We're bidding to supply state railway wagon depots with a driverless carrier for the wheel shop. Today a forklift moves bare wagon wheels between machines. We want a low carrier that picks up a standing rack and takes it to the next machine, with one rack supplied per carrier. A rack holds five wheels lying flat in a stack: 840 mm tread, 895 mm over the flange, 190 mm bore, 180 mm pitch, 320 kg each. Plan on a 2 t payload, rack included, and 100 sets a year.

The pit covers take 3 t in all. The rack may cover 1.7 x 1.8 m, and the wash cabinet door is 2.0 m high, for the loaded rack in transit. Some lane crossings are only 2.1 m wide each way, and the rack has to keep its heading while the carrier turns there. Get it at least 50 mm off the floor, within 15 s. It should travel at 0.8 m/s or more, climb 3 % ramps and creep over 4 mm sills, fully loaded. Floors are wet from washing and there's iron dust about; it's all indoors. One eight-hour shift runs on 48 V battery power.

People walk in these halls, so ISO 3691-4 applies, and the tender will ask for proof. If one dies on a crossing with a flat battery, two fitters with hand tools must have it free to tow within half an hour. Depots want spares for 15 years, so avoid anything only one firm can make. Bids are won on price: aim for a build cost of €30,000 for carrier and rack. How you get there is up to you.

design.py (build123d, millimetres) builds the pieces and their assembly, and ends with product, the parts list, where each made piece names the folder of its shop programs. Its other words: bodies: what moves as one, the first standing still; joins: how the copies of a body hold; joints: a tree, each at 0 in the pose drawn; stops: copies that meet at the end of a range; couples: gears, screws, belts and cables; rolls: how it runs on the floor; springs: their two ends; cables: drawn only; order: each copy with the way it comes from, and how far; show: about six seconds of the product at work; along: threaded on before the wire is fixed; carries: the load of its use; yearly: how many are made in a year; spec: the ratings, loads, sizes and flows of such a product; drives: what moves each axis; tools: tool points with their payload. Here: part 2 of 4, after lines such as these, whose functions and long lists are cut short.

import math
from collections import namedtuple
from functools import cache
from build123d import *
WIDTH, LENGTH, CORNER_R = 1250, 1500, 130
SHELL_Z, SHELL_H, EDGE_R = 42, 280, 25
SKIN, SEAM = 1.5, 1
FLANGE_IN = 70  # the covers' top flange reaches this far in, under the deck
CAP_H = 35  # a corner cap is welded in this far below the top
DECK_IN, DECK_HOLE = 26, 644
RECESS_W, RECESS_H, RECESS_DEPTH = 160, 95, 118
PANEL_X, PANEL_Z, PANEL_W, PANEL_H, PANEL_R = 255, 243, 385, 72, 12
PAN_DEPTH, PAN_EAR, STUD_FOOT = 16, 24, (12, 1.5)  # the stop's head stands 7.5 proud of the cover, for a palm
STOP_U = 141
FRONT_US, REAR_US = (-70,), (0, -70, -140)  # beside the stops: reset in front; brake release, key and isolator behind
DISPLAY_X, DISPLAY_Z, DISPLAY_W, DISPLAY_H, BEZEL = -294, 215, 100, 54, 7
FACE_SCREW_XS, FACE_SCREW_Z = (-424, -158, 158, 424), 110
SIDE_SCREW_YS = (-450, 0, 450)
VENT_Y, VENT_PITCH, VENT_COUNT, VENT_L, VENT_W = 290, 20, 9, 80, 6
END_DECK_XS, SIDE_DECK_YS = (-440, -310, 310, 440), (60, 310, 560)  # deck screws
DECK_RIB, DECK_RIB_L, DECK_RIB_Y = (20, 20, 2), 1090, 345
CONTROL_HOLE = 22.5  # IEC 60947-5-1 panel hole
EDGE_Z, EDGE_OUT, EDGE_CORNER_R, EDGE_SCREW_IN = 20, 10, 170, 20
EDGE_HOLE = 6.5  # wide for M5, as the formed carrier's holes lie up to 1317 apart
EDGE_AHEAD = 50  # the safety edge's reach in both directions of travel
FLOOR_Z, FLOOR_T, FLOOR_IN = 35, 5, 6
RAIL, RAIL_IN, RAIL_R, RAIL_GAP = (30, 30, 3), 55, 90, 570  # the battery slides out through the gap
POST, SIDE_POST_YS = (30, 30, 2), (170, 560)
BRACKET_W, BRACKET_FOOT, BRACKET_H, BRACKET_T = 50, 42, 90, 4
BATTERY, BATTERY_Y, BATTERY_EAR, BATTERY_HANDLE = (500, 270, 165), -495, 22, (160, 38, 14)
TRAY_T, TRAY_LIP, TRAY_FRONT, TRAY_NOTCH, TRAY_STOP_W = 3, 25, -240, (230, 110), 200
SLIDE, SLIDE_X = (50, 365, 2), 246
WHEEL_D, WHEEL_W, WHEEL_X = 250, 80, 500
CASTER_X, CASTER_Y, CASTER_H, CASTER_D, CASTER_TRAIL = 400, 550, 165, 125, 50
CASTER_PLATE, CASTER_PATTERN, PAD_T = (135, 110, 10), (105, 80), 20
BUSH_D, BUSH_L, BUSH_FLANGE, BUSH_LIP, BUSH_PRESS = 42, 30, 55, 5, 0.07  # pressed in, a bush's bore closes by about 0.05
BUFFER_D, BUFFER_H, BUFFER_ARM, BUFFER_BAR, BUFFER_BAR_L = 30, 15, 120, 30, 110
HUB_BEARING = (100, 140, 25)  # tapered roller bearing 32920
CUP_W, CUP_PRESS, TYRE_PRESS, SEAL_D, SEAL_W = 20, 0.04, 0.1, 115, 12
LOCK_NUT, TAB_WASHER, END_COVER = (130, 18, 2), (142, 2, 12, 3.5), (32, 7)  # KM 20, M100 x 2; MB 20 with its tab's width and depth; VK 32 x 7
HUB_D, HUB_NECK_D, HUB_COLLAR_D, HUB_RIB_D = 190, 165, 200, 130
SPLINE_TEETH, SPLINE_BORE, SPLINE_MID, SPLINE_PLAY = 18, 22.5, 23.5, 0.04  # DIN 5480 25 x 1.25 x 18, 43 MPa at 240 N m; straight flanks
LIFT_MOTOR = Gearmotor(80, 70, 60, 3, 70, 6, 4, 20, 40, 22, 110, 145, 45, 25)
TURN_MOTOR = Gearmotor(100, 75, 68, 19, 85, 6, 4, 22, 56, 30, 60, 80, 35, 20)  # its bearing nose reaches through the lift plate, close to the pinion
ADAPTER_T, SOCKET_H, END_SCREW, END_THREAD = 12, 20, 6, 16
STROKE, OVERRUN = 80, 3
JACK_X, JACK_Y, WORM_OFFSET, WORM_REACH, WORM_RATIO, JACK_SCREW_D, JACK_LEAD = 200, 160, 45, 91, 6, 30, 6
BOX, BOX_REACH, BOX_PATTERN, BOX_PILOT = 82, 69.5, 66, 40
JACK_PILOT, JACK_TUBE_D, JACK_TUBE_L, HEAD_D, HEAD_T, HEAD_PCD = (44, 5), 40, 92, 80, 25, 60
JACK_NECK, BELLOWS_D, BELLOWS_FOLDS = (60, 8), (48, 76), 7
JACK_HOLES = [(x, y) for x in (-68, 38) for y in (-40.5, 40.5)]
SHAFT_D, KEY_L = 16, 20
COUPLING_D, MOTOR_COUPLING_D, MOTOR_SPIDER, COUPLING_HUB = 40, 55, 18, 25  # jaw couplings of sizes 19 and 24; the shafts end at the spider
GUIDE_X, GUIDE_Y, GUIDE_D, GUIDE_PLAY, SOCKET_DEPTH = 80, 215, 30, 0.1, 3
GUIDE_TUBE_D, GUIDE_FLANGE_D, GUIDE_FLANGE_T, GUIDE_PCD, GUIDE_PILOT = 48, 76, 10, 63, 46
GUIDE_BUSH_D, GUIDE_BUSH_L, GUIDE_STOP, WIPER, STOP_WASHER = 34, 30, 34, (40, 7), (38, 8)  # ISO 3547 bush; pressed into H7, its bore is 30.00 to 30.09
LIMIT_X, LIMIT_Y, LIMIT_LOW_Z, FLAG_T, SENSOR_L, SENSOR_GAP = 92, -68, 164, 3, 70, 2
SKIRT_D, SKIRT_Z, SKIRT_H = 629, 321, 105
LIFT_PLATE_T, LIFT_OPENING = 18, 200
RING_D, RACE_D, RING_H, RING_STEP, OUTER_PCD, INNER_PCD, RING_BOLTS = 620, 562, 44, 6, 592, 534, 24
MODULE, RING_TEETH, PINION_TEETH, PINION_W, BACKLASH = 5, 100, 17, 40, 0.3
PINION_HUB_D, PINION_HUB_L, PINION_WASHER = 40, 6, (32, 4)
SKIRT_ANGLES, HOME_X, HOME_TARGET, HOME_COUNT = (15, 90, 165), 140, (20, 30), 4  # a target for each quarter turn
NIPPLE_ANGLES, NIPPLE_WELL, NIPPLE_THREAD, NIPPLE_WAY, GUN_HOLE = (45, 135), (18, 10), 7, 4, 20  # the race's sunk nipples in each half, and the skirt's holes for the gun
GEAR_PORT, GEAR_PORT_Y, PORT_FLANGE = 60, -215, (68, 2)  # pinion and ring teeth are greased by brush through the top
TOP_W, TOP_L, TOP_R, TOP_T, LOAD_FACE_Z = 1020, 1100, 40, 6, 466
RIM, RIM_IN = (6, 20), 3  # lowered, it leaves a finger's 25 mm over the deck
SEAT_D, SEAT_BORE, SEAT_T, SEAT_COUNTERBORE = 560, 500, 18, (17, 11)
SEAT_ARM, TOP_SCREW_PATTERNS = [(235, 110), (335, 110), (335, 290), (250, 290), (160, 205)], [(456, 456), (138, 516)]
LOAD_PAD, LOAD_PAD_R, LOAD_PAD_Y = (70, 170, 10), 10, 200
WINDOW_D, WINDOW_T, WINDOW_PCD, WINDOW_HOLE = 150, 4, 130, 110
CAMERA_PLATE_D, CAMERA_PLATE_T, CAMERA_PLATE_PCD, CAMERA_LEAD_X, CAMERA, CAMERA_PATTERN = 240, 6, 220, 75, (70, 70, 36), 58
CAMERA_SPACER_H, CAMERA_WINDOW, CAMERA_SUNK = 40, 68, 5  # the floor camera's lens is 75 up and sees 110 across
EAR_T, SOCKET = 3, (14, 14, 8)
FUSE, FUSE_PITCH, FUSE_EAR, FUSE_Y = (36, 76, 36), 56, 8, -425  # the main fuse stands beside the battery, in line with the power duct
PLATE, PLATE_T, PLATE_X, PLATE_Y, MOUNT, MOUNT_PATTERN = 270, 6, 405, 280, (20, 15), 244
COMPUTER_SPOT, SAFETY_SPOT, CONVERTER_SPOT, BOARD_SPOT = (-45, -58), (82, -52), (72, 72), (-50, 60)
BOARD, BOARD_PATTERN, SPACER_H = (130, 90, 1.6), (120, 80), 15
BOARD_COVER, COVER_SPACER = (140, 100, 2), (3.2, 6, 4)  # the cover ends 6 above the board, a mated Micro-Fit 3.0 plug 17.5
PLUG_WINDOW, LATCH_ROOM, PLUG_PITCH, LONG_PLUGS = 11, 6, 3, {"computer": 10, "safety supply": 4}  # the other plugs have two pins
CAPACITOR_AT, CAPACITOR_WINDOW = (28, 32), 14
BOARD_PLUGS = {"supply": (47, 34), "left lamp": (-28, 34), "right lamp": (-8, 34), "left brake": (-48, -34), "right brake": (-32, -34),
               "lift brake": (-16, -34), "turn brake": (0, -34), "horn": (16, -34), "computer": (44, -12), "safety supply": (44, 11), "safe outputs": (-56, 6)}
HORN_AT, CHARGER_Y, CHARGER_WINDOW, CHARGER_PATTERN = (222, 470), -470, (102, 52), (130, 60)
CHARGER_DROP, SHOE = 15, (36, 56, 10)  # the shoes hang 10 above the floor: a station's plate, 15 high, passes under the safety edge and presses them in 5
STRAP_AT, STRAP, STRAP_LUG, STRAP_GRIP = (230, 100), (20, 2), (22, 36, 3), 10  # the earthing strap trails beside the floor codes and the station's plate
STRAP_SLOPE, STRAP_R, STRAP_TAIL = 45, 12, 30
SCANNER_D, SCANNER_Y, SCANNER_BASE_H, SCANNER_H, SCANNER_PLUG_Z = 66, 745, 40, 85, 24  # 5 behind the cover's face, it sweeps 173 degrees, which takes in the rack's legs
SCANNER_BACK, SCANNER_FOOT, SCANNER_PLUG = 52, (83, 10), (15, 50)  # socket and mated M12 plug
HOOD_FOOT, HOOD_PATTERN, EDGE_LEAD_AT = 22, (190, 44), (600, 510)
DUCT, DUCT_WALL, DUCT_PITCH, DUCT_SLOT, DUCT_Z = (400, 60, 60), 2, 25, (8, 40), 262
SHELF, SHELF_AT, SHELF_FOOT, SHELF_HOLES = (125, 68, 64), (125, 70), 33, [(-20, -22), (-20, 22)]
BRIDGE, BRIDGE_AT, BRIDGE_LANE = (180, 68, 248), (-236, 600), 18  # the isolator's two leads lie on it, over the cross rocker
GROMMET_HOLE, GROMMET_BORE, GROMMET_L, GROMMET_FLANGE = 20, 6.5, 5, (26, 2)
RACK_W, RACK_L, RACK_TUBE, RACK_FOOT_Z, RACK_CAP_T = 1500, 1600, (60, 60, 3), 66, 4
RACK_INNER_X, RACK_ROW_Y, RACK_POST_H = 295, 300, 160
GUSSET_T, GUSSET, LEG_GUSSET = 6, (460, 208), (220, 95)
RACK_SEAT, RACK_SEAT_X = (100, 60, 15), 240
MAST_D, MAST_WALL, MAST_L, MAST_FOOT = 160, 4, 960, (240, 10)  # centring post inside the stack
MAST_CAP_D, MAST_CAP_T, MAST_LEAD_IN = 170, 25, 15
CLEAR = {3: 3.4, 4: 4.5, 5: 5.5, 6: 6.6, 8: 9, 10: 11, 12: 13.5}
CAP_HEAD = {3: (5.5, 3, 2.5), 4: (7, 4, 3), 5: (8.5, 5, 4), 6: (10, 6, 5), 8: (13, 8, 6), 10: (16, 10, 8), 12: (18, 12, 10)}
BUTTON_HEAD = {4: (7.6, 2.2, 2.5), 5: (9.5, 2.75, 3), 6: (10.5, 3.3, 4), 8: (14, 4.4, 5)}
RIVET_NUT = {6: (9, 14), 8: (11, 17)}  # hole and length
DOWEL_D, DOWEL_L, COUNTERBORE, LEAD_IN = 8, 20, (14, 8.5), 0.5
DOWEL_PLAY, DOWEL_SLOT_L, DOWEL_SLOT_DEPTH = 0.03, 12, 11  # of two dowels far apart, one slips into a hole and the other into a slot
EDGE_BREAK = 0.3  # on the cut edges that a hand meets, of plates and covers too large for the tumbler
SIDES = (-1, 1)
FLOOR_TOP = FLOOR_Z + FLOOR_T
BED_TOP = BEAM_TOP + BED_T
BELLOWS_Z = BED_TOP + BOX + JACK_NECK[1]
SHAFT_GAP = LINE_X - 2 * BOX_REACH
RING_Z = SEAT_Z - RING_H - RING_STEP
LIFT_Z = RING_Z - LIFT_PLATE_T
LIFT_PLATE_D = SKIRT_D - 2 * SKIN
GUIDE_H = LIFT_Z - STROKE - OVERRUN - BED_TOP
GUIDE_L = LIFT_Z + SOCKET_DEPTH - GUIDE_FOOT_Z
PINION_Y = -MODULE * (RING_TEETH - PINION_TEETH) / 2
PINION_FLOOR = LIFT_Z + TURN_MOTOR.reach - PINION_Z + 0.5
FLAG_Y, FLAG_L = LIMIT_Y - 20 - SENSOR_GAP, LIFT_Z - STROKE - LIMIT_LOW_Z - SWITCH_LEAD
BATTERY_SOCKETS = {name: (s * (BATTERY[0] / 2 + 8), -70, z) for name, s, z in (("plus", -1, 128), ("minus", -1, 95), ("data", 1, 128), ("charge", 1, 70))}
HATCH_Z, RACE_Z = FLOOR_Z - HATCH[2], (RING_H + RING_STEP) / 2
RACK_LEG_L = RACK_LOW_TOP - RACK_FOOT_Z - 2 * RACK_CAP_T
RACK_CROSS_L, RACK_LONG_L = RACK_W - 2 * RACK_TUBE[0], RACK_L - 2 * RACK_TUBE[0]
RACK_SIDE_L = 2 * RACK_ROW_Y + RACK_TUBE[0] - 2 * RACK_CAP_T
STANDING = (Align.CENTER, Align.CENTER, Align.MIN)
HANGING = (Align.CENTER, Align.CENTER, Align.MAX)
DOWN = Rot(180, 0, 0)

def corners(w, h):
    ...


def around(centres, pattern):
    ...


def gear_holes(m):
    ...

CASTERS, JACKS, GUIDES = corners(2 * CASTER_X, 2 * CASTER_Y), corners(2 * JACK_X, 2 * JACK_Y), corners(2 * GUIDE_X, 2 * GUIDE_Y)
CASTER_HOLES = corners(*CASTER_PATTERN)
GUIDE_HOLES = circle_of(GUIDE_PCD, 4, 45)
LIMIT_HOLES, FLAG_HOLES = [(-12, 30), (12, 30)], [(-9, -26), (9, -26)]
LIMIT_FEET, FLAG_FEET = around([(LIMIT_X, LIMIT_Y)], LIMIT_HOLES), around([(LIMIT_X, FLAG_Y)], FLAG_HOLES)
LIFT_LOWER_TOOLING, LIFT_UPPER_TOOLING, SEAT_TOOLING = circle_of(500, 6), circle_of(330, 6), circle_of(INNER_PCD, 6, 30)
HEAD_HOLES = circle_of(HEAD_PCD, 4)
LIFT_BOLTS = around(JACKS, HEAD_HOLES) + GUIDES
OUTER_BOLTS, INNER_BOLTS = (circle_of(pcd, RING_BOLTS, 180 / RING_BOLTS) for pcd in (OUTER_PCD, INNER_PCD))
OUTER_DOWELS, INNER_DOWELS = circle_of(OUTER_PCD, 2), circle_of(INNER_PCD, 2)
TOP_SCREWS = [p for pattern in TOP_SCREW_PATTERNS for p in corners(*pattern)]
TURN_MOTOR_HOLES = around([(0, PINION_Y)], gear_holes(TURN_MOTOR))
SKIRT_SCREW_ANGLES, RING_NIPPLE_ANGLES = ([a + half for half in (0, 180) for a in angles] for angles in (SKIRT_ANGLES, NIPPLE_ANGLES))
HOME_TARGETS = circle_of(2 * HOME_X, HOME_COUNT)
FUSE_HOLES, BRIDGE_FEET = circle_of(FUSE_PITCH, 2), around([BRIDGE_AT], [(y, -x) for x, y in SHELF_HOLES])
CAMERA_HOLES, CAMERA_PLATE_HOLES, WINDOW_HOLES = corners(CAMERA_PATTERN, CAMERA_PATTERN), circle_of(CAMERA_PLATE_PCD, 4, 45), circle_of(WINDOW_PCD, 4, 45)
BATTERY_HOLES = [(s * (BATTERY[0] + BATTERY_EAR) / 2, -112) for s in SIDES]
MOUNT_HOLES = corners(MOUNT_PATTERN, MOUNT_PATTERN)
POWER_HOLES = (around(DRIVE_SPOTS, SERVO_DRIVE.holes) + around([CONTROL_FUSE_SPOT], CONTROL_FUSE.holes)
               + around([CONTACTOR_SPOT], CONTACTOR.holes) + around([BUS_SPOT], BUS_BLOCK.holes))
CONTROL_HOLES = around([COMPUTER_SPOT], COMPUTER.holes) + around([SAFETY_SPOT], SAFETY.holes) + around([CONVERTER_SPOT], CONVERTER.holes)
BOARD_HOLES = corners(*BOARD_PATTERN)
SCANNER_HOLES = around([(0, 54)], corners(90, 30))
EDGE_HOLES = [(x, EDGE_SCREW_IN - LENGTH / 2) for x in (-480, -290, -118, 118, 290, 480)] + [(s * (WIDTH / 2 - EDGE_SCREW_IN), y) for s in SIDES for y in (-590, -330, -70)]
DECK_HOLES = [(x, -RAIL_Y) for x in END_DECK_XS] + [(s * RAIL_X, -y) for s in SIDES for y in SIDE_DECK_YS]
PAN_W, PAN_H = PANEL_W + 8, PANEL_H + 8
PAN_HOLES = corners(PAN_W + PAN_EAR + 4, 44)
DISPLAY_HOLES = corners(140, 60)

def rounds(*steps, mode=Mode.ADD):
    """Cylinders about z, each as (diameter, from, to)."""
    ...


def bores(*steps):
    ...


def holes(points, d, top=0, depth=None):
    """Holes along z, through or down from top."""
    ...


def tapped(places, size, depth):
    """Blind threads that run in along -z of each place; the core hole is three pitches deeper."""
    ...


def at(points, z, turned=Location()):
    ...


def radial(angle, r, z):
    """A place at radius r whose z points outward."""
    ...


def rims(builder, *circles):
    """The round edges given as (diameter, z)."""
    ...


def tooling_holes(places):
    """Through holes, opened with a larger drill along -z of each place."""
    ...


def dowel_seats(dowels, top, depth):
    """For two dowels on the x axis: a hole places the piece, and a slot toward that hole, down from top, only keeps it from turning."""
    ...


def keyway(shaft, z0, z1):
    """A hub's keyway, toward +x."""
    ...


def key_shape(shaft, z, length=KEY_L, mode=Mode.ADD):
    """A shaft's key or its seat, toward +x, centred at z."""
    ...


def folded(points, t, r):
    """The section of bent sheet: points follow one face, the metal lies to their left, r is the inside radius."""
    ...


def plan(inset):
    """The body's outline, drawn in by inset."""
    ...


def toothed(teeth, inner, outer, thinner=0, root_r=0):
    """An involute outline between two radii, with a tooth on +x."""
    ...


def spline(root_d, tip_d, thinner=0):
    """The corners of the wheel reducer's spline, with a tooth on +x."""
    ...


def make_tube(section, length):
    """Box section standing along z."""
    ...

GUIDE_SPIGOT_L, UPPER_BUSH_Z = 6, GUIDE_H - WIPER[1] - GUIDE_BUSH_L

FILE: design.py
def make_guide_housing():
    """Its top stops the lift plate; the floor of its lower bore stops the post's washer."""
    with BuildPart() as housing:
        rounds((GUIDE_PILOT - 0.05, -GUIDE_SPIGOT_L, 0), (GUIDE_FLANGE_D, 0, GUIDE_FLANGE_T), (GUIDE_TUBE_D, GUIDE_FLANGE_T, GUIDE_H))
        bores((WIPER[0], -GUIDE_SPIGOT_L, GUIDE_STOP), (GUIDE_BUSH_D, GUIDE_STOP, GUIDE_STOP + GUIDE_BUSH_L + 1), (GUIDE_D + 2, 0, GUIDE_H),
              (GUIDE_BUSH_D, UPPER_BUSH_Z, GUIDE_H), (WIPER[0], GUIDE_H - WIPER[1], GUIDE_H))
        chamfer(rims(housing, (GUIDE_PILOT - 0.05, -GUIDE_SPIGOT_L), (GUIDE_FLANGE_D, GUIDE_FLANGE_T), (GUIDE_TUBE_D, GUIDE_H), (WIPER[0], GUIDE_H),
                     (WIPER[0], -GUIDE_SPIGOT_L), (GUIDE_BUSH_D, GUIDE_STOP), (GUIDE_BUSH_D, GUIDE_H - WIPER[1])), 0.4)
        holes(GUIDE_HOLES, CLEAR[6])
    return housing.part


GUIDE_THREAD = 22


def make_guide_post():
    with BuildPart() as post:
        rounds((GUIDE_D - GUIDE_PLAY, 0, GUIDE_L))
        chamfer(post.edges().filter_by(GeomType.CIRCLE), 1)
        tapped([Pos(0, 0, GUIDE_L), DOWN], 8, GUIDE_THREAD)
    return post.part


def washer(d, t, screw):
    with BuildPart() as disc:
        rounds((d, 0, t))
        bores((CLEAR[screw], 0, t))
    return disc.part


def make_stop_washer():
    return washer(*STOP_WASHER, 8)


LIMIT_ZS = (LIMIT_LOW_Z - BED_TOP, LIMIT_LOW_Z + STROKE - BED_TOP)


def make_limit_bracket():
    with BuildPart() as bracket:
        section = folded([(0, LIMIT_ZS[1] + 16), (0, 0), (BRACKET_FOOT, 0)], BRACKET_T, BRACKET_T)
        extrude(Plane.YZ * section, amount=20, both=True)
        with Locations(*[Plane.XZ * Pos(0, z) for z in LIMIT_ZS]):
            Hole(12 / 2)  # M12 x 1
        holes(LIMIT_HOLES, CLEAR[5])
    return bracket.part


def make_limit_flag():
    """Hangs under the lift plate; its end passes the two proximity switches."""
    with BuildPart() as flag:
        section = folded([(0, -FLAG_L), (0, 0), (-36, 0)], FLAG_T, FLAG_T)
        extrude(Plane.YZ * section, amount=17, both=True)
        holes(FLAG_HOLES, CLEAR[5])
    return flag.part


SKIRT_THREAD = 10


def make_lift_plate():
    with BuildPart() as plate:
        rounds((LIFT_PLATE_D, 0, LIFT_PLATE_T))
        bores((LIFT_OPENING, 0, LIFT_PLATE_T))
        holes([(0, PINION_Y)], TURN_MOTOR.pilot)
        holes(JACKS + GUIDES, GUIDE_D, top=SOCKET_DEPTH, depth=SOCKET_DEPTH)
        chamfer(rims(plate, (GUIDE_D, 0), (TURN_MOTOR.pilot, 0)), LEAD_IN)
        holes(LIFT_BOLTS, CLEAR[8])
        holes(LIFT_BOLTS, COUNTERBORE[0], top=LIFT_PLATE_T, depth=COUNTERBORE[1])
        holes(TURN_MOTOR_HOLES, CLEAR[TURN_MOTOR.screw])
        dowel_seats(OUTER_DOWELS, LIFT_PLATE_T, DOWEL_SLOT_DEPTH)
        holes(OUTER_BOLTS, 10)
        holes(CAMERA_PLATE_HOLES + FLAG_FEET, 5)
        holes([(HOME_X, 0)], 12)  # M12 x 1
        tooling_holes(at(LIFT_UPPER_TOOLING, LIFT_PLATE_T) + at(LIFT_LOWER_TOOLING, 0, DOWN))
        tapped([radial(a, LIFT_PLATE_D / 2, LIFT_PLATE_T / 2) for a in SKIRT_SCREW_ANGLES], 5, SKIRT_THREAD)
    return plate.part


SKIRT_GAP, SKIRT_HOLE, SKIRT_SCREW_Z, GUN_Z = 0.1, 6.5, LIFT_Z + LIFT_PLATE_T / 2, RING_Z + RACE_Z


def make_skirt():
    """Half of the guard round the lift; the halves leave a hairline between them."""
    with BuildPart() as skirt:
        with BuildSketch(Plane.XZ.rotated((0, 0, SKIRT_GAP))):
            with Locations((LIFT_PLATE_D / 2, 0)):
                Rectangle(SKIN, SKIRT_H, align=(Align.MIN, Align.MIN))
        revolve(axis=Axis.Z, revolution_arc=180 - 2 * SKIRT_GAP)
        with Locations(*[radial(a, SKIRT_D / 2, SKIRT_SCREW_Z - SKIRT_Z) for a in SKIRT_ANGLES]):
            Hole(SKIRT_HOLE / 2, 2 * SKIN)
        with Locations(*[radial(a, SKIRT_D / 2, GUN_Z - SKIRT_Z) for a in NIPPLE_ANGLES]):
            Hole(GUN_HOLE / 2, 2 * SKIN)
    return skirt.part


def make_camera_plate():
    """Carries the upward camera, and shuts the gear room off from below."""
    with BuildPart() as plate:
        rounds((CAMERA_PLATE_D, 0, CAMERA_PLATE_T))
        holes(CAMERA_PLATE_HOLES, CLEAR[5])
        holes(CAMERA_HOLES, 4)
        holes([(CAMERA_LEAD_X, 0)], GROMMET_HOLE)
    return plate.part


def raised_shelf(long, wide, high):
    """Its foot lies toward -x, its top toward +x; the slots take cable ties."""
    with BuildPart() as shelf:
        section = folded([(-SHELF_FOOT, 0), (BRACKET_T, 0), (BRACKET_T, high), (long, high)], BRACKET_T, BRACKET_T)
        extrude(Plane.XZ * section, amount=wide / 2, both=True)
        holes(SHELF_HOLES, CLEAR[5])
        with BuildSketch(Plane.XY.offset(high)):
            with Locations((0.6 * long, 0)):
                with GridLocations(0.5 * long, 12, 2, 5):
                    SlotOverall(10, 4)
        extrude(amount=BRACKET_T, mode=Mode.SUBTRACT)
    return shelf.part


def make_cable_shelf():
    """Keeps cables off the line shaft and holds the ends of the lift's loops."""
    return raised_shelf(*SHELF)


def make_cable_bridge():
    """Carries the isolator's leads over the cross rocker, 42 above it at its stop."""
    return raised_shelf(*BRIDGE)


PINION_D, PINION_H = MODULE * (PINION_TEETH + 2), PINION_HUB_L + PINION_W


def make_pinion():
    shaft = TURN_MOTOR.shaft
    with BuildPart() as pinion:
        teeth = toothed(PINION_TEETH, PINION_D / 2 - 2.25 * MODULE, PINION_D / 2, BACKLASH, 0.55 * MODULE)
        extrude(Pos(0, 0, PINION_HUB_L) * teeth, amount=PINION_W, dir=(0, 0, 1))
        rounds((PINION_HUB_D, 0, PINION_HUB_L))
        bores((shaft, 0, PINION_H), (PINION_WASHER[0] + 2, PINION_FLOOR, PINION_H))
        chamfer(rims(pinion, (shaft, 0), (PINION_HUB_D, 0), (PINION_WASHER[0] + 2, PINION_H)), LEAD_IN)
        keyway(shaft, 0, PINION_FLOOR)
    return pinion.part


def make_pinion_washer():
    return washer(*PINION_WASHER, END_SCREW)


# Lifting top
def make_top_plate(broken=True):
    with BuildPart() as plate:
        with BuildSketch():
            RectangleRounded(TOP_W, TOP_L, TOP_R)
        extrude(amount=TOP_T)
        if broken:
            chamfer(plate.edges().filter_by(Plane.XY), EDGE_BREAK)
        holes([(0, 0)], WINDOW_HOLE)
        holes([(0, GEAR_PORT_Y)], GEAR_PORT)
        holes(HOME_TARGETS, HOME_TARGET[0] + 0.2)
        holes(TOP_SCREWS, CLEAR[8])
        holes(WINDOW_HOLES, 4)
    return plate.part


def make_seat_ring():
    """Sits on the slewing ring, with an arm under each load pad; the top plate is screwed onto it."""
    with BuildPart() as seat:
        with BuildSketch() as outline:
            Polygon(*SEAT_ARM, align=None)
            fillet(outline.vertices(), 10)
            mirror(about=Plane.YZ)
            mirror(about=Plane.XZ)
            Circle(SEAT_D / 2)
            fillet([v for v in outline.vertices() if abs(math.hypot(v.X, v.Y) - SEAT_D / 2) < 0.01 and abs(v.Y) > 1], 10)
            Circle(SEAT_BORE / 2, mode=Mode.SUBTRACT)
        extrude(amount=SEAT_T)
        holes(INNER_BOLTS, CLEAR[10])
        holes(INNER_BOLTS, SEAT_COUNTERBORE[0], top=SEAT_T, depth=SEAT_COUNTERBORE[1])
        dowel_seats(INNER_DOWELS, DOWEL_SLOT_DEPTH, DOWEL_SLOT_DEPTH)
        holes(TOP_SCREWS, 8)
        tooling_holes(at(SEAT_TOOLING, 0, DOWN))
    return seat.part


RIM_X, RIM_Y, RIM_R = (v - RIM_IN - RIM[0] / 2 for v in (TOP_W / 2, TOP_L / 2, TOP_R))


def make_top_rim():
    """Half of the flat bar round the top's edge."""
    with BuildPart() as rim:
        with BuildLine():
            FilletPolyline((-RIM_X, 0), (-RIM_X, -RIM_Y), (RIM_X, -RIM_Y), (RIM_X, 0), radius=RIM_R)
        with BuildSketch(Plane.XZ):
            with Locations((-RIM_X, 0)):
                Rectangle(*RIM)
        sweep()
    return rim.part


def make_home_target():
    """Stands in its hole in the top plate, flush above, and is welded round below."""
    with BuildPart() as target:
        rounds((HOME_TARGET[0], 0, HOME_TARGET[1] + TOP_T))
    return target.part


def make_load_pad():
    with BuildPart() as pad:
        with BuildSketch():
            RectangleRounded(*LOAD_PAD[:2], LOAD_PAD_R)
        extrude(amount=LOAD_PAD[2])
    return pad.part


def make_window():
    with BuildPart() as window:
        rounds((WINDOW_D, 0, WINDOW_T))
        holes(WINDOW_HOLES, 5)
    return window.part


# Covers; the outer face is y = 0 and the lower edge z = 0
def shoulder(start):
    """A cover's section from the height start, over the round edge, to the end of its flange."""
    return folded([(FLANGE_IN, SHELL_H), (0, SHELL_H), (0, start)], SKIN, EDGE_R - SKIN)


def through_face(outline):
    extrude(Plane.XZ * Pos(0, -SHELL_Z) * outline, amount=2 * SKIN, both=True, mode=Mode.SUBTRACT)


def face_openings(cover):
    """The outer edges of the openings that no screw, lamp or antenna covers."""
    face = cover.faces().sort_by(Axis.Y)[0]
    return [e for opening in face.inner_wires() if len(opening.edges()) > 1 for e in opening.edges()]


PAN_STUDS, DISPLAY_STUDS = around([(PANEL_X, PANEL_Z)], PAN_HOLES), around([(DISPLAY_X, DISPLAY_Z)], DISPLAY_HOLES)


def end_cover(own_openings, broken):
    with BuildPart() as cover:
        with BuildSketch():
            with Locations((0, LENGTH / 2)):
                add(plan(0))
                add(plan(SKIN), mode=Mode.SUBTRACT)
            Rectangle(WIDTH + 2, 2 * CORNER_R, mode=Mode.INTERSECT)
        extrude(amount=SHELL_H - CAP_H)
        extrude(Plane.YZ * shoulder(SHELL_H - CAP_H), amount=WIDTH / 2 - CORNER_R, both=True)
        with BuildSketch() as openings:
            with Locations((0, SHELL_Z)):
                RectangleRounded(RECESS_W, 2 * RECESS_H, 4)
            with Locations((PANEL_X, PANEL_Z)):
                RectangleRounded(PANEL_W, PANEL_H, PANEL_R)
            with Locations(*[(x, FACE_SCREW_Z) for x in FACE_SCREW_XS]):
                Circle(CLEAR[8] / 2)
            add(own_openings)
        through_face(openings.sketch)
        if broken:
            foot = [e for e in cover.faces().sort_by(Axis.Y)[0].outer_wire().edges() if e.center().Z < RECESS_H + SKIN]
            ends = [group.filter_by(Axis.Z)[0] for group in (cover.edges().group_by(Axis.X)[k] for k in (0, -1))]
            chamfer([*foot, *ends, *face_openings(cover)], EDGE_BREAK)
        holes([(x, RAIL_IN) for x in END_DECK_XS], CLEAR[6] + 1, top=SHELL_H, depth=SKIN)
    return cover.part


def make_front_cover(broken=True):
    with BuildSketch() as display:
        with Locations((DISPLAY_X, DISPLAY_Z)):
            RectangleRounded(DISPLAY_W, DISPLAY_H, 2)
    return end_cover(display.sketch, broken)


def make_rear_cover(broken=True):  # like the front, with the antenna in the display's place
    with BuildSketch() as antenna:
        with Locations((DISPLAY_X, DISPLAY_Z)):
            Circle(CONTROL_HOLE / 2)
    return end_cover(antenna.sketch, broken)


def make_corner_cap():
    """Closes the round edge over a corner; welded in and ground flush."""
    with BuildPart() as cap:
        revolve(Plane.XZ * Pos(-CORNER_R, CAP_H - SHELL_H) * shoulder(SHELL_H - CAP_H), Axis.Z, 90)
    return cap.part


def make_side_cover(broken=True):  # vents, lamp hole and screw holes
    with BuildPart() as cover:
        extrude(Plane.YZ * shoulder(0), amount=LENGTH / 2 - CORNER_R - SEAM, both=True)
        with BuildSketch() as openings:
            with Locations(*[(x, FACE_SCREW_Z) for x in SIDE_SCREW_YS]):
                Circle(CLEAR[8] / 2)
            with Locations((0, PANEL_Z)):
                Circle(CONTROL_HOLE / 2)
            with Locations(*[(s * VENT_Y, DISPLAY_Z) for s in SIDES]):
                with GridLocations(VENT_PITCH, 0, VENT_COUNT, 1):
                    SlotOverall(VENT_L, VENT_W, rotation=90)
        through_face(openings.sketch)
        if broken:
            foot_and_ends = cover.faces().sort_by(Axis.Y)[0].outer_wire().edges().sort_by(Axis.Z)[:-1]
            chamfer([*foot_and_ends, *face_openings(cover)], EDGE_BREAK)
        holes([(s * x, RAIL_IN) for s in SIDES for x in SIDE_DECK_YS], CLEAR[6] + 1, top=SHELL_H, depth=SKIN)
    return cover.part


def make_deck(broken=True):
    """The front or rear half."""
    with BuildPart() as deck:
        with BuildSketch():
            add(plan(DECK_IN))
            with Locations((0, -SEAM / 2)):
                Rectangle(WIDTH, LENGTH, align=(Align.CENTER, Align.MIN), mode=Mode.SUBTRACT)
            Circle(DECK_HOLE / 2, mode=Mode.SUBTRACT)
        extrude(amount=SKIN)
        if broken:
            chamfer(deck.edges().group_by(Axis.Z)[-1], EDGE_BREAK)
        holes(DECK_HOLES, CLEAR[6] + 1)
    return deck.part


def make_deck_rib():
    return make_tube(DECK_RIB, DECK_RIB_L)


BEND_ROOM = 2 * SKIN + 1


def panel_pan(control_us):
    """The black inset panel; its back is z = 0 and its ears lie on the cover's studs."""
    x, y, ear = PAN_W / 2, PAN_H / 2, PAN_DEPTH - SKIN - STUD_FOOT[1]
    with BuildPart() as pan:
        ends = folded([(-x - PAN_EAR, ear), (-x, ear), (-x, 0), (x, 0), (x, ear), (x + PAN_EAR, ear)], SKIN, SKIN)
        extrude(Plane.XZ * ends, amount=y - BEND_ROOM, both=True)
        sides = folded([(-y, PAN_DEPTH - 0.5), (-y, 0), (y, 0), (y, PAN_DEPTH - 0.5)], SKIN, SKIN)
        extrude(Plane.YZ * sides, amount=x - BEND_ROOM, both=True)
        holes([(u, 0) for u in (STOP_U, *control_us)], CONTROL_HOLE)
        holes(PAN_HOLES, CLEAR[4])
    return pan.part


def make_panel_pan():
    return panel_pan(FRONT_US)


def make_rear_pan():
    return panel_pan(REAR_US)


HOOD_L, HOOD_H = RECESS_DEPTH - SKIN, SHELL_Z + RECESS_H + SKIN - FLOOR_TOP


def make_scanner_hood():
    """Lines the scanner's recess; open toward -y."""
    x, y = RECESS_W / 2 + SKIN, HOOD_L / 2
    with BuildPart() as hood:
        hat = folded([(x + HOOD_FOOT, SKIN), (x, SKIN), (x, HOOD_H), (-x, HOOD_H), (-x, SKIN), (-x - HOOD_FOOT, SKIN)], SKIN, SKIN)
        extrude(Plane.XZ.offset(y) * hat, amount=HOOD_L - BEND_ROOM, dir=(0, 1, 0))
        back = folded([(y, 1), (y, HOOD_H), (0, HOOD_H)], SKIN, SKIN)
        extrude(Plane.YZ * back, amount=x - BEND_ROOM, both=True)
        holes(corners(*HOOD_PATTERN), CLEAR[5])
        with Locations(Plane.XZ * Pos(0, SCANNER_PLUG_Z, -y)):
            Hole(GROMMET_HOLE / 2, 2 * SKIN)
    return hood.part


# Electrical trays and board
def tray(threads):
    with BuildPart() as plate:
        with BuildSketch():
            RectangleRounded(PLATE, PLATE, 10)
        extrude(amount=PLATE_T)
        holes(MOUNT_HOLES, CLEAR[6])
        for size, points in threads.items():
            holes(points, size)
    return plate.part


POWER_THREADS, CONTROL_THREADS = {4: POWER_HOLES}, {4: CONTROL_HOLES, 3: around([BOARD_SPOT], BOARD_HOLES)}


def make_power_tray():
    return tray(POWER_THREADS)


def make_control_tray():
    return tray(CONTROL_THREADS)


def make_brake_board():
    with BuildPart() as board:
        Box(*BOARD, align=STANDING)
        holes(BOARD_HOLES, 3.2)
    return board.part


def make_board_cover():
    """Lies close over the flat parts and keeps swarf and drips off them. Sockets, latches and the capacitor stand above it; a latch faces -y, a long plug's +x."""
    with BuildPart() as cover:
        with BuildSketch():
            RectangleRounded(*BOARD_COVER[:2], 6)
            for name, middle in BOARD_PLUGS.items():
                columns = LONG_PLUGS.get(name, 2) // 2
                with Locations(Pos(middle) * Rot(0, 0, 90 * (name in LONG_PLUGS)) * Pos(0, -LATCH_ROOM / 2)):
                    RectangleRounded(PLUG_WINDOW + (columns - 1) * PLUG_PITCH, PLUG_WINDOW + LATCH_ROOM, 1.5, mode=Mode.SUBTRACT)
        extrude(amount=BOARD_COVER[2])
        holes([CAPACITOR_AT], CAPACITOR_WINDOW)
        holes(BOARD_HOLES, CLEAR[3])
    return cover.part


# Rack
def make_rack_leg():
    return make_tube(RACK_TUBE, RACK_LEG_L)

def make_rack_cross_tube():
    return make_tube(RACK_TUBE, RACK_CROSS_L)


def make_rack_long_tube():
    return make_tube(RACK_TUBE, RACK_LONG_L)


def make_rack_side_tube():
    return make_tube(RACK_TUBE, RACK_SIDE_L)


def make_rack_post():
    return make_tube(RACK_TUBE, RACK_POST_H)


def make_rack_cap():
    with BuildPart() as cap:
        with BuildSketch():
            RectangleRounded(*RACK_TUBE[:2], 2 * RACK_TUBE[2])
        extrude(amount=RACK_CAP_T)
    return cap.part


def gusset(long, high, nose=6):
    with BuildPart() as plate:
        with BuildSketch():
            Polygon((nose, 0), (long, 0), (long, nose / 2), (nose, high), (0, high), (0, nose), align=None)
        extrude(amount=GUSSET_T / 2, both=True)
    return plate.part


def make_rack_gusset(broken=True):
    """The edges of its slope are broken; the other two sides lie in the welds."""
    with BuildPart() as plate:
        add(gusset(*GUSSET))
        if broken:
            chamfer(plate.edges().sort_by(SortBy.LENGTH)[-2:], EDGE_BREAK)
    return plate.part


def make_leg_gusset():
    return gusset(*LEG_GUSSET)


def make_rack_seat():
    with BuildPart() as seat:
        Box(*RACK_SEAT, align=STANDING)
    return seat.part


def make_mast_bearer():
    """Two of these and the middle cross tube make a cross under the mast."""
    return make_tube(RACK_TUBE, RACK_ROW_Y - RACK_TUBE[0])


def make_mast_foot():
    with BuildPart() as foot:
        rounds((MAST_FOOT[0], 0, MAST_FOOT[1]))
    return foot.part


def make_mast():
    with BuildPart() as mast:
        rounds((MAST_D, 0, MAST_L))
        bores((MAST_D - 2 * MAST_WALL, 0, MAST_L))
    return mast.part


def make_mast_cap():
    """Its cone leads a wheel's bore onto the mast."""
    with BuildPart() as cap:
        rounds((MAST_CAP_D, 0, MAST_CAP_T))
        chamfer(rims(cap, (MAST_CAP_D, MAST_CAP_T)), MAST_LEAD_IN)
        chamfer(rims(cap, (MAST_CAP_D, 0)), LEAD_IN)
        bores((20, 0, MAST_CAP_T))
    return cap.part


# Bought: fasteners
def hex_socket(key, top, depth):
    with BuildSketch(Plane.XY.offset(top), mode=Mode.PRIVATE) as socket:
        RegularPolygon(key / 2, 6, major_radius=False)
    extrude(socket.sketch, amount=-depth, mode=Mode.SUBTRACT)


@cache
def make_cap_screw(d, length):
    head, high, key = CAP_HEAD[d]
    with BuildPart() as screw:
        rounds((d, -length, 0), (head, 0, high))
        chamfer(rims(screw, (head, high), (d, -length)), min(0.1 * d, 0.6))
        hex_socket(key, high, 0.55 * high)
    return screw.part


@cache
def make_button_screw(d, length):
    head, high, key = BUTTON_HEAD[d]
    with BuildPart() as screw:
        with BuildSketch(Plane.XZ):
            with BuildLine():
                Polyline((0.36 * d + 0.2, high), (0, high), (0, -length), (d / 2, -length), (d / 2, 0), (head / 2, 0), (head / 2, 0.15 * high))
                RadiusArc((head / 2, 0.15 * high), (0.36 * d + 0.2, high), -0.6 * head)
            make_face()
        revolve(axis=Axis.Z)
        hex_socket(key, high, 0.6 * high)
    return screw.part


def make_nut(d, flats, high):
    with BuildPart() as nut:
        with BuildSketch():
            RegularPolygon(flats / 2, 6, major_radius=False)
            Circle(d / 2, mode=Mode.SUBTRACT)
        extrude(amount=high)
    return nut.part


def make_stud():
    with BuildPart() as stud:
        rounds((STUD_FOOT[0], 0, STUD_FOOT[1]), (4, 0, 12))
    return stud.part


def make_grease_nipple():
    with BuildPart() as nipple:
        add(make_nut(4, 9, 3))
        rounds((8, -5.5, 0), (4.8, 0, 6), (6.5, 6, 9.5))
        chamfer(rims(nipple, (6.5, 9.5)), 1.5)
    return nipple.part


def make_dowel():
    with BuildPart() as dowel:
        rounds((DOWEL_D, 0, DOWEL_L))
        chamfer(dowel.edges().filter_by(GeomType.CIRCLE), 0.8)
    return dowel.part


def make_key():
    with BuildPart() as key:
        key_shape(SHAFT_D, 0)
    return key.part


def make_sleeve(bore, d, length):
    """A seal, wiper, spacer or tyre band."""
    with BuildPart() as sleeve:
        rounds((d, 0, length))
        bores((bore, 0, length))
    return sleeve.part


def make_guide_bush():
    """Runs dry on its PTFE lining; it bears 2 MPa at a peak stop, 8 if one post takes all."""
    with BuildPart() as bush:
        rounds((GUIDE_BUSH_D + BUSH_PRESS, 0, GUIDE_BUSH_L))
        bores((GUIDE_D, 0, GUIDE_BUSH_L))
        chamfer(bush.edges().filter_by(GeomType.CIRCLE), LEAD_IN)
    return bush.part


def make_rivet_nut(size):
    """Its flush head is z = 0; the bulge that setting raises is left out."""
    hole, length = RIVET_NUT[size]
    with BuildPart() as nut:
        rounds((hole, -length, 0))
        bores((size, -length, 0))
    return nut.part


def make_grommet():
    """Slit, so that it goes round a cable that has its plugs on."""
    with BuildPart() as grommet:
        rounds((GROMMET_HOLE, -GROMMET_L, 0), (GROMMET_FLANGE[0], 0, GROMMET_FLANGE[1]))
        bores((GROMMET_BORE, -GROMMET_L, GROMMET_FLANGE[1]))
    return grommet.part


def make_port_plug():
    with BuildPart() as blank:
        rounds((GEAR_PORT, -TOP_T, 0), (PORT_FLANGE[0], 0, PORT_FLANGE[1]))
        bores((GEAR_PORT - 6, -TOP_T, 0))
    return blank.part


def make_duct():
    """Slotted wiring duct; its base is z = 0."""
    long, wide, high = DUCT
    with BuildPart() as duct:
        Box(long, wide, high - DUCT_WALL, align=STANDING)
        with Locations((0, 0, DUCT_WALL)):
            Box(long, wide - 2 * DUCT_WALL, high, align=STANDING, mode=Mode.SUBTRACT)
        with Locations((0, 0, high / 2)):
            with GridLocations(DUCT_PITCH, 0, long // DUCT_PITCH - 1, 1):
                Box(DUCT_SLOT[0], wide, DUCT_SLOT[1], mode=Mode.SUBTRACT)
        with GridLocations(2 * DUCT_PITCH, 0, long // (2 * DUCT_PITCH), 1):
            Hole(CLEAR[6] / 2, DUCT_WALL)
    return duct.part


def make_duct_lid():
    with BuildPart() as lid:
        Box(*DUCT[:2], DUCT_WALL, align=HANGING)
    return lid.part


def make_buffer():
    with BuildPart() as buffer:
        rounds((BUFFER_D, 0, BUFFER_H), (8, -10, 0))
    return buffer.part


def make_tray_mount():
    with BuildPart() as mount:
        rounds((MOUNT[0], 0, MOUNT[1]), (6, -6, 0))
        bores((6, MOUNT[1] - 8, MOUNT[1]))
    return mount.part


def make_spacer(size, flats, high, stud):
    """Hexagonal, with a stud below and a thread in its top."""
    with BuildPart() as spacer:
        add(make_nut(size, flats, high))
        rounds((size, -stud, high - 2.5 * size))
    return spacer.part


def make_battery_slide():
    with BuildPart() as slide:
        with Locations((0, TRAY_FRONT + 2)):
            Box(*SLIDE, align=(Align.CENTER, Align.MIN, Align.MIN))
        holes([(x - math.copysign(SLIDE_X, x), y) for x, y in BATTERY_HOLES], CLEAR[6])
    return slide.part


# Bought: wheels and bearings
def make_end_cover():
    with BuildPart() as cover:
        rounds((END_COVER[0], 0, END_COVER[1]))
        bores((END_COVER[0] - 4, 0, END_COVER[1] - 2))
    return cover.part


def make_tyre():
    with BuildPart() as tyre:
        add(make_sleeve(HUB_D, WHEEL_D, WHEEL_W))
        fillet(rims(tyre, (WHEEL_D, 0), (WHEEL_D, WHEEL_W)), 6)
        chamfer(rims(tyre, (HUB_D, 0), (HUB_D, WHEEL_W)), 1)
    return tyre.part


def make_bearing_cone():
    """Inner ring and rollers; the large end is z = 0."""
    bore, _, wide = HUB_BEARING
    with BuildPart() as cone:
        with BuildSketch(Plane.XZ):
            Polygon((bore / 2 + 1, 0), (58, 0), (58, 4), (66.9, wide - CUP_W), (63.1, wide - 1), (55, wide - 1), (55, wide), (bore / 2, wide), (bore / 2, 1), align=None)
        revolve(axis=Axis.Z)
    return cone.part


def make_bearing_cup():
    _, outside, wide = HUB_BEARING
    with BuildPart() as cup:
        with BuildSketch(Plane.XZ):
            Polygon((67, wide - CUP_W), (outside / 2, wide - CUP_W), (outside / 2, wide - 1), (outside / 2 - 1, wide), (63, wide), align=None)
        revolve(axis=Axis.Z)
    return cup.part


def make_lock_nut():
    d, high, _ = LOCK_NUT
    with BuildPart() as nut:
        add(make_sleeve(HUB_BEARING[0], d, high))
        chamfer(rims(nut, (d, 0)), 5)
        with PolarLocations(d / 2, 4):
            Box(8, 10, high, align=STANDING, mode=Mode.SUBTRACT)
    return nut.part


def make_tab_washer():
    """Its tab lies toward +x; the outer teeth, one of which is bent into the nut, are drawn as a rim."""
    d, t, wide, deep = TAB_WASHER
    with BuildPart() as lock:
        add(make_sleeve(HUB_BEARING[0], d, t))
        with Locations((HUB_BEARING[0] / 2, 0, 0)):
            Box(2 * deep, wide, t, align=STANDING)
    return lock.part


SWIVEL_Z, CASTER_LEG = CASTER_H - CASTER_PLATE[2], 13


def make_caster_plate():
    with BuildPart() as plate:
        with BuildSketch(Plane.XY.offset(SWIVEL_Z)):
            RectangleRounded(*CASTER_PLATE[:2], 10)
        extrude(amount=CASTER_PLATE[2])
        rounds((90, SWIVEL_Z - 6, SWIVEL_Z), (30, SWIVEL_Z - 16, SWIVEL_Z), (44, SWIVEL_Z - 21, SWIVEL_Z - 16))
        holes(CASTER_HOLES, CLEAR[12])
    return plate.part


def make_caster_fork():
    """Swivel head and the leg between the twin wheels, which trail toward +y."""
    with BuildPart() as fork:
        with BuildSketch(Plane.YZ):
            Polygon((-40, SWIVEL_Z - 20), (CASTER_TRAIL - 20, CASTER_D / 2 - 10), (CASTER_TRAIL + 22, CASTER_D / 2), (42, SWIVEL_Z - 20), align=None)
            with Locations((CASTER_TRAIL, CASTER_D / 2)):
                Circle(24)
                Circle(10.05, mode=Mode.SUBTRACT)
        extrude(amount=CASTER_LEG / 2, both=True)
        rounds((96, SWIVEL_Z - 25, SWIVEL_Z - 6.05))
        bores((30.1, SWIVEL_Z - 16, SWIVEL_Z), (46, SWIVEL_Z - 22, SWIVEL_Z - 15.95))
    return fork.part


def make_caster_wheels():
    inner, outer = CASTER_LEG / 2 + 0.2, 42
    with BuildPart() as wheels:
        rounds((CASTER_D, -outer, -inner), (20, -inner, inner), (CASTER_D, inner, outer))
        fillet(rims(wheels, *[(CASTER_D, s * z) for s in SIDES for z in (inner, outer)]), 4)
        bores((90, -outer, 6 - outer), (90, outer - 6, outer))
        rounds((32, 1 - outer, 6 - outer), (32, outer - 6, outer - 1))
    return wheels.part


# Bought: servo gearmotors; z = 0 is the mounting face, the sockets and the key point along +x
def stations(m):
    """Where the stator, the brake and the encoder begin, and where the motor ends."""
    stator = -m.gear - ADAPTER_T
    return stator, stator - m.stator, stator - m.stator - m.brake, stator - m.stator - m.brake - m.encoder


def motor_sockets(m):
    """The middles of the power, brake and encoder sockets."""
    _, brake, encoder, end = stations(m)
    return [(m.frame / 2 + SOCKET_H / 2, y * m.frame, z) for y, z in ((0.2, brake + 25), (0, (brake + encoder) / 2), (-0.2, (encoder + end) / 2))]


def socket_on(m, which):
    x, y, z = motor_sockets(m)[which]
    with Locations((x + SOCKET_H / 2, y, z)):
        Box(SOCKET_H + 0.16 * m.frame, 16, 16, align=(Align.MAX, Align.CENTER, Align.CENTER))


def square_frame(m, z, length):
    with BuildSketch(Plane.XY.offset(z), mode=Mode.PRIVATE) as frame:
        Rectangle(m.frame, m.frame)
        chamfer(frame.vertices(), 0.12 * m.frame)
    extrude(frame.sketch, amount=-length)


def make_gear_case(m):
    with BuildPart() as case:
        rounds((m.d, -m.gear, 0), (m.pilot - 0.02, 0, m.nose))
        square_frame(m, -m.gear, ADAPTER_T)
        bores((m.d - 20, 5 - m.gear, -22), (m.shaft + 8.1, -22, m.nose), (m.shaft + 0.1, -m.gear - ADAPTER_T, 0))
        holes(gear_holes(m), m.screw, depth=14)
    return case.part


def make_planet_carrier(m):
    collar = m.nose + 1
    with BuildPart() as carrier:
        rounds((m.d - 21, 5.1 - m.gear, -22.1), (m.shaft + 8, -22.1, collar))
        if m.key:
            rounds((m.shaft, collar, m.reach))
            chamfer(rims(carrier, (m.shaft, m.reach)), LEAD_IN)
            key_shape(m.shaft, m.reach - 3 - m.key / 2, m.key)
        else:
            with BuildSketch(Plane.XY.offset(collar)):
                Polygon(*spline(SPLINE_BORE - 0.25, m.shaft - 0.25, SPLINE_PLAY), align=None)
            extrude(amount=m.reach - collar)
        bores((m.shaft + 0.1, -m.gear, 35 - m.gear), (END_SCREW, m.reach - END_THREAD, m.reach))
    return carrier.part


def make_stator(m):
    start, end, _, _ = stations(m)
    with BuildPart() as stator:
        square_frame(m, start, m.stator)
        socket_on(m, 0)
        bores((0.5 * m.frame + 1, end + 14, start - 14), (m.shaft + 0.1, end, start))
    return stator.part


def make_rotor(m):
    """Magnets, with the sun gear in front and the brake disc and code disc behind."""
    stator, brake, encoder, _ = stations(m)
    with BuildPart() as rotor:
        rounds((m.shaft, encoder - 8, 34 - m.gear), (0.5 * m.frame, brake + 14.1, stator - 14.1), (0.6 * m.frame, brake - 14, brake - 9), (0.4 * m.frame, encoder - 10, encoder - 8))
    return rotor.part


def make_brake(m):
    _, start, end, _ = stations(m)
    with BuildPart() as brake:
        rounds((m.frame - 4, end, start))
        socket_on(m, 1)
        bores((0.6 * m.frame + 2, start - 14.3, start - 8.7), (m.shaft + 1, end, start))
    return brake.part


def make_encoder(m):
    _, _, start, end = stations(m)
    with BuildPart() as encoder:
        rounds((m.frame - 8, end, start))
        fillet(rims(encoder, (m.frame - 8, end)), 3)
        socket_on(m, 2)
        bores((0.4 * m.frame + 6, start - 12, start))
    return encoder.part


# Bought: screw jacks, bevel gearboxes and couplings
def make_jack_housing():
    """Stands on z = 0 with the screw on its axis and the worm toward -x."""
    with BuildPart() as housing:
        with BuildSketch():
            with Locations((-15, 0)):
                RectangleRounded(130, 105, 6)
        extrude(amount=BOX)
        rounds((JACK_NECK[0], BOX, BOX + JACK_NECK[1]), (JACK_PILOT[0] - 0.05, -JACK_PILOT[1], 0), (JACK_TUBE_D, -JACK_TUBE_L + 1, 0))
        bores((64, 24.9, 57.1), (46.1, 9.9, 72.1), (JACK_SCREW_D + 0.1, 0, BOX + JACK_NECK[1]), (JACK_TUBE_D - 5, 3 - JACK_TUBE_L, 0))
        with Locations(Pos(-WORM_OFFSET, 0, BOX / 2) * Rot(90, 0, 0)):
            Cylinder(15.5, 64.2, mode=Mode.SUBTRACT)
            Cylinder(10.05, 105, mode=Mode.SUBTRACT)
        holes(JACK_HOLES, CLEAR[8])
    return housing.part


def make_worm():
    with BuildPart() as worm:
        rounds((SHAFT_D, -WORM_REACH, WORM_REACH), (20, -54, 54), (28, -32, 32))
        chamfer(rims(worm, *[(SHAFT_D, s * WORM_REACH) for s in SIDES]), LEAD_IN)
        for s in SIDES:
            key_shape(SHAFT_D, s * (WORM_REACH - 3 - KEY_L / 2))
    return worm.part


def make_worm_wheel():
    """Bronze; its bore is the lifting nut."""
    with BuildPart() as wheel:
        rounds((61.6, 25, 57), (46, 10, 72))
        bores((JACK_SCREW_D + 0.1, 10, 72))
    return wheel.part


def make_jack_screw():
    """Tr30 x 6 with its head flange, whose face is z = 0."""
    with BuildPart() as screw:
        rounds((JACK_SCREW_D, BED_TOP - 2 - LIFT_Z, 0), (HEAD_D, -HEAD_T, 0), (GUIDE_D - GUIDE_PLAY, 0, SOCKET_DEPTH - 0.5))
        holes(HEAD_HOLES, 8)
    return screw.part


def make_bellows():
    """Covers the screw from the housing's neck to the head flange."""
    pitch = (LIFT_Z - HEAD_T - BELLOWS_Z) / (2 * BELLOWS_FOLDS)
    folds = [(BELLOWS_D[k % 2] / 2, k * pitch) for k in range(2 * BELLOWS_FOLDS + 1)]
    with BuildPart() as bellows:
        with BuildSketch(Plane.XZ):
            Polygon(*[(r + 2, z) for r, z in folds], *reversed(folds), align=None)
        revolve(axis=Axis.Z)
    return bellows.part


def make_bevel_housing():
    """The through shaft lies along y, the side shaft toward -x."""
    with BuildPart() as housing:
        with BuildSketch():
            RectangleRounded(BOX, BOX, 4)
        extrude(amount=BOX / 2, both=True)
        rounds((BOX_PILOT - 0.05, -BOX / 2 - 3, BOX / 2 + 3))
        Box(54.2, 54.2, 54.2, mode=Mode.SUBTRACT)
        Cylinder(10.05, BOX, rotation=(90, 0, 0), mode=Mode.SUBTRACT)
        Cylinder(10.05, BOX, rotation=(0, -90, 0), align=STANDING, mode=Mode.SUBTRACT)
        holes(corners(BOX_PATTERN, BOX_PATTERN), CLEAR[8])
    return housing.part


def make_side_shaft():
    with BuildPart() as shaft:
        rounds((SHAFT_D, 14, BOX_REACH), (20, 14, 43), (30, 22, 27))
        with Locations((0, 0, 14)):
            Cone(13.7, 21.7, 8, align=STANDING)  # the mitre gear, as its pitch cone
        chamfer(rims(shaft, (SHAFT_D, BOX_REACH)), LEAD_IN)
        key_shape(SHAFT_D, BOX_REACH - 3 - KEY_L / 2)
    return shaft.part


def make_through_shaft():
    with BuildPart() as shaft:
        add(make_side_shaft())
        add(mirror(make_side_shaft(), Plane.XY, mode=Mode.PRIVATE))
        with Locations((0, 0, -22)):
            Cylinder(25, 8, align=STANDING, mode=Mode.SUBTRACT)
        rounds((20, -22, 14))
    return shaft.part


def make_coupling():
    """Spider and the lower halves of its split hubs: it goes onto two shafts that stand fixed, from the side."""
    end = SHAFT_GAP / 2 + COUPLING_HUB
    with BuildPart() as coupling:
        rounds((COUPLING_D, -end, end))
        bores((SHAFT_D, -end, end))
        split(bisect_by=Plane.YZ, keep=Keep.BOTTOM)
        rounds((COUPLING_D - 1, -SHAFT_GAP / 2 + 0.5, SHAFT_GAP / 2 - 0.5))
    return coupling.part


def make_coupling_cap():
    """The upper half of a hub, with the keyway; its two clamp screws are left out."""
    with BuildPart() as cap:
        add(make_sleeve(SHAFT_D, COUPLING_D, COUPLING_HUB))
        split(bisect_by=Plane.YZ, keep=Keep.TOP)
        keyway(SHAFT_D, 0, COUPLING_HUB)
    return cap.part


def make_motor_coupling():
    near, far, gap, end = LIFT_MOTOR.shaft, SHAFT_D, MOTOR_SPIDER / 2, MOTOR_SPIDER / 2 + COUPLING_HUB
    with BuildPart() as coupling:
        rounds((MOTOR_COUPLING_D, -end, -gap), (MOTOR_COUPLING_D - 3, -gap, gap), (MOTOR_COUPLING_D, gap, end))
        bores((near, -end, -gap), (far, gap, end))
        chamfer(rims(coupling, *[(d, s * end) for s in SIDES for d in (MOTOR_COUPLING_D, near, far)]), LEAD_IN)
        keyway(near, -end, -gap)
        keyway(far, gap, end)
    return coupling.part


# Bought: slewing ring
def ball_track(r, mode):
    with Locations((0, 0, RACE_Z)):
        Torus(RACE_D / 2, r, mode=mode)


NIPPLE_SEATS = [radial(a, RING_D / 2 - NIPPLE_WELL[1], RACE_Z) for a in RING_NIPPLE_ANGLES]


def make_outer_ring():
    """Its four grease nipples are sunk between the bolts, so that the skirt passes over them."""
    with BuildPart() as ring:
        add(make_sleeve(RACE_D + 1, RING_D, RING_H))
        ball_track(8.05, Mode.SUBTRACT)
        holes(OUTER_BOLTS, CLEAR[10])
        holes(OUTER_BOLTS, 17, top=RING_H, depth=11)
        holes(OUTER_DOWELS, DOWEL_D, top=DOWEL_L / 2, depth=DOWEL_L / 2)
        with Locations(*NIPPLE_SEATS):
            bores((NIPPLE_WELL[0], 0, NIPPLE_WELL[1]), (8, -NIPPLE_THREAD, 0), (NIPPLE_WAY, NIPPLE_WELL[1] + (RACE_D - RING_D) / 2, 0))
    return ring.part


def make_inner_ring():
    """With its row of balls and its internal teeth."""
    pitch_r, top = MODULE * RING_TEETH / 2, RING_H + RING_STEP
    with BuildPart() as ring:
        rounds((RACE_D - 1, RING_STEP, top))
        ball_track(8, Mode.ADD)
        holes(INNER_BOLTS, 10, top=top, depth=22)
        holes(INNER_DOWELS, DOWEL_D, top=top, depth=DOWEL_L / 2)
        gaps = toothed(RING_TEETH, pitch_r - 0.8 * MODULE, pitch_r + 1.25 * MODULE)
        extrude(Rot(0, 0, 180 / RING_TEETH) * gaps, amount=top, dir=(0, 0, 1), mode=Mode.SUBTRACT)
    return ring.part


# Bought: supply, controls and sensors
def make_unit(unit):
    """A housed electrical unit on its mounting flange."""
    w, l, h = unit.size
    span = [max(size, 2 * max(p[k] for p in unit.holes) + 12) for k, size in enumerate((w, l))]
    with BuildPart() as body:
        Box(w, l, h, align=STANDING)
        fillet(body.edges().filter_by(Axis.Z), 3)
        Box(*span, EAR_T, align=STANDING)
        with Locations(*at(unit.sockets, h)):
            Box(*SOCKET, align=STANDING)
        holes(unit.holes, CLEAR[4])
    return body.part


def make_main_fuse():
    """A covered holder on its mounting flange; the leads enter at its two ends, along y."""
    w, l, h = FUSE
    with BuildPart() as holder:
        Box(w, l, h, align=STANDING)
        fillet(holder.edges().filter_by(Axis.Z), 3)
        Box(FUSE_PITCH + 2 * FUSE_EAR, POST[0], EAR_T, align=STANDING)
        with Locations((0, 0, h / 2)):
            Box(SOCKET[0], l + 2 * SOCKET[2], SOCKET[1])
        holes(FUSE_HOLES, CLEAR[6])
    return holder.part


def make_battery():
    """Its two screws and its plugs lie ahead of the lifting top; it is drawn out forward by its handle."""
    (w, l, h), (wide, out, bar) = BATTERY, BATTERY_HANDLE
    with BuildPart() as battery:
        Box(w, l, h, align=STANDING)
        fillet(battery.edges().filter_by(Axis.Z), 8)
        Box(w + 2 * BATTERY_EAR, l - 16, 4, align=STANDING)
        with Locations(*BATTERY_SOCKETS.values()):
            Box(24, 24, 24)
        with Locations(*at([(-150, 0), (150, 0)], h)):
            Box(40, 130, 22, align=HANGING, mode=Mode.SUBTRACT)  # carrying grips
            Box(40, 18, 8, align=HANGING)
        with BuildSketch(Plane.XY.offset(2 * bar)):
            with Locations((0, -l / 2)):
                RectangleRounded(wide, 2 * (out + bar), 2 * bar)
                RectangleRounded(wide - 2 * bar, 2 * out, bar, mode=Mode.SUBTRACT)
        extrude(amount=bar)
        holes(BATTERY_HOLES, CLEAR[6])
    return battery.part


SHOES = [(-28, 0), (28, 0)]


def make_charge_block():
    """Screwed under the floor plate, whose underside is z = 0."""
    with BuildPart() as block:
        Box(CHARGER_PATTERN[0] + 20, CHARGER_PATTERN[1] + 20, 5, align=HANGING)
        with BuildSketch():
            RectangleRounded(CHARGER_WINDOW[0] - 2, CHARGER_WINDOW[1] - 2, 4)
        extrude(amount=40)
        Box(CHARGER_WINDOW[0], SHOE[1] + 10, CHARGER_DROP, align=HANGING)
        holes(corners(*CHARGER_PATTERN), CLEAR[5])
    return block.part


def make_charge_shoe():
    """Ramped at both ends; it springs 10 into its block."""
    with BuildPart() as shoe:
        Box(*SHOE, align=HANGING)
        chamfer(shoe.edges().group_by(Axis.Z)[0].filter_by(Axis.X), SHOE[2] - 2)
    return shoe.part


def make_strap_lug():
    """The earthing strap's crimped end. It is screwed under the floor plate, whose underside is z = 0."""
    with BuildPart() as lug:
        Box(*STRAP_LUG, align=HANGING)
        with Locations((0, STRAP_LUG[1] / 2, -STRAP_LUG[2] / 2)):
            Box(STRAP[0], 2 * STRAP_GRIP, STRAP[1], mode=Mode.SUBTRACT)
        holes([(0, 0)], CLEAR[5])
    return lug.part


def make_earthing_strap():
    """Trails on the floor, and drains the static charge that the polyurethane treads build up."""
    mouth, top, low = STRAP_LUG[1] / 2, -STRAP_LUG[2] / 2, STRAP[1] / 2 - FLOOR_Z
    knee = mouth + STRAP_R
    heel = knee + (top - low) / math.tan(math.radians(STRAP_SLOPE))
    with BuildPart() as strap:
        with BuildSketch(Plane.YZ):
            with BuildLine():
                FilletPolyline((mouth - STRAP_GRIP, top), (knee, top), (heel, low), (heel + STRAP_TAIL, low), radius=STRAP_R)
            trace(line_width=STRAP[1])
        extrude(amount=STRAP[0] / 2, both=True)
    return strap.part


def make_scanner():
    """Its foot stands on the floor plate; its round head reaches out over the safety edge."""
    (long, foot), (plug_d, plug_l) = SCANNER_FOOT, SCANNER_PLUG
    with BuildPart() as scanner:
        rounds((SCANNER_D, 2, SCANNER_BASE_H))
        for back, high in ((long, foot), (SCANNER_BACK, SCANNER_BASE_H - 6)):
            with BuildSketch():
                with Locations((0, back)):
                    RectangleRounded(RECESS_W - 20, back - 2, 14, align=(Align.CENTER, Align.MAX))
            extrude(amount=high)
        with Locations(Pos(0, SCANNER_BACK, SCANNER_PLUG_Z) * Rot(-90, 0, 0)):
            Cylinder(plug_d / 2, plug_l, align=STANDING)
        holes(SCANNER_HOLES, 5, top=foot, depth=foot)
    return scanner.part


def make_scanner_optics():
    with BuildPart() as optics:
        Cone(SCANNER_D / 2 - 8, SCANNER_D / 2 - 2, SCANNER_H - SCANNER_BASE_H - 6, align=STANDING)
        rounds((SCANNER_D - 2, SCANNER_H - SCANNER_BASE_H - 6, SCANNER_H - SCANNER_BASE_H))
    return optics.part


def make_camera():
    """Looks along +z, with a ring light round its lens and its socket toward +x."""
    w, l, h = CAMERA
    with BuildPart() as camera:
        Box(w, l, h, align=STANDING)
        fillet(camera.edges().filter_by(Axis.Z), 4)
        bores((50, h - 4, h))
        rounds((18, h - 4, h - 1))
        with Locations(radial(0, w / 2, h / 2)):
            Cylinder(7, 10, align=STANDING)
        holes(CAMERA_HOLES, CLEAR[4])
        holes(CAMERA_HOLES, 8, top=CAMERA_SUNK, depth=CAMERA_SUNK)
    return camera.part


def make_proximity_switch():
    """M12 x 1; its face is z = 0."""
    with BuildPart() as switch:
        rounds((12, 8 - SENSOR_L, 0), (9, -SENSOR_L, 8 - SENSOR_L))
    return switch.part


def make_safety_edge():
    """The front or rear half: a hollow rubber profile, drawn solid, on the carrier that is screwed under the floor plate."""
    with BuildPart() as edge:
        with BuildSketch(Plane.XY.offset(EDGE_Z)):
            RectangleRounded(WIDTH + 2 * EDGE_OUT, LENGTH + 2 * EDGE_AHEAD, EDGE_CORNER_R)
            add(plan(FLOOR_IN), mode=Mode.SUBTRACT)
        extrude(amount=FLOOR_TOP - EDGE_Z)
        fillet([e for f in edge.faces().filter_by(Plane.XY) for e in f.outer_wire().edges()], 4)
        with BuildSketch(Plane.XY.offset(FLOOR_Z)):
            add(plan(FLOOR_IN))
            add(plan(EDGE_SCREW_IN + 12), mode=Mode.SUBTRACT)
        extrude(amount=-5)
        split(bisect_by=Plane.XZ.offset(SEAM))
        holes(EDGE_HOLES, EDGE_HOLE)
    return edge.part
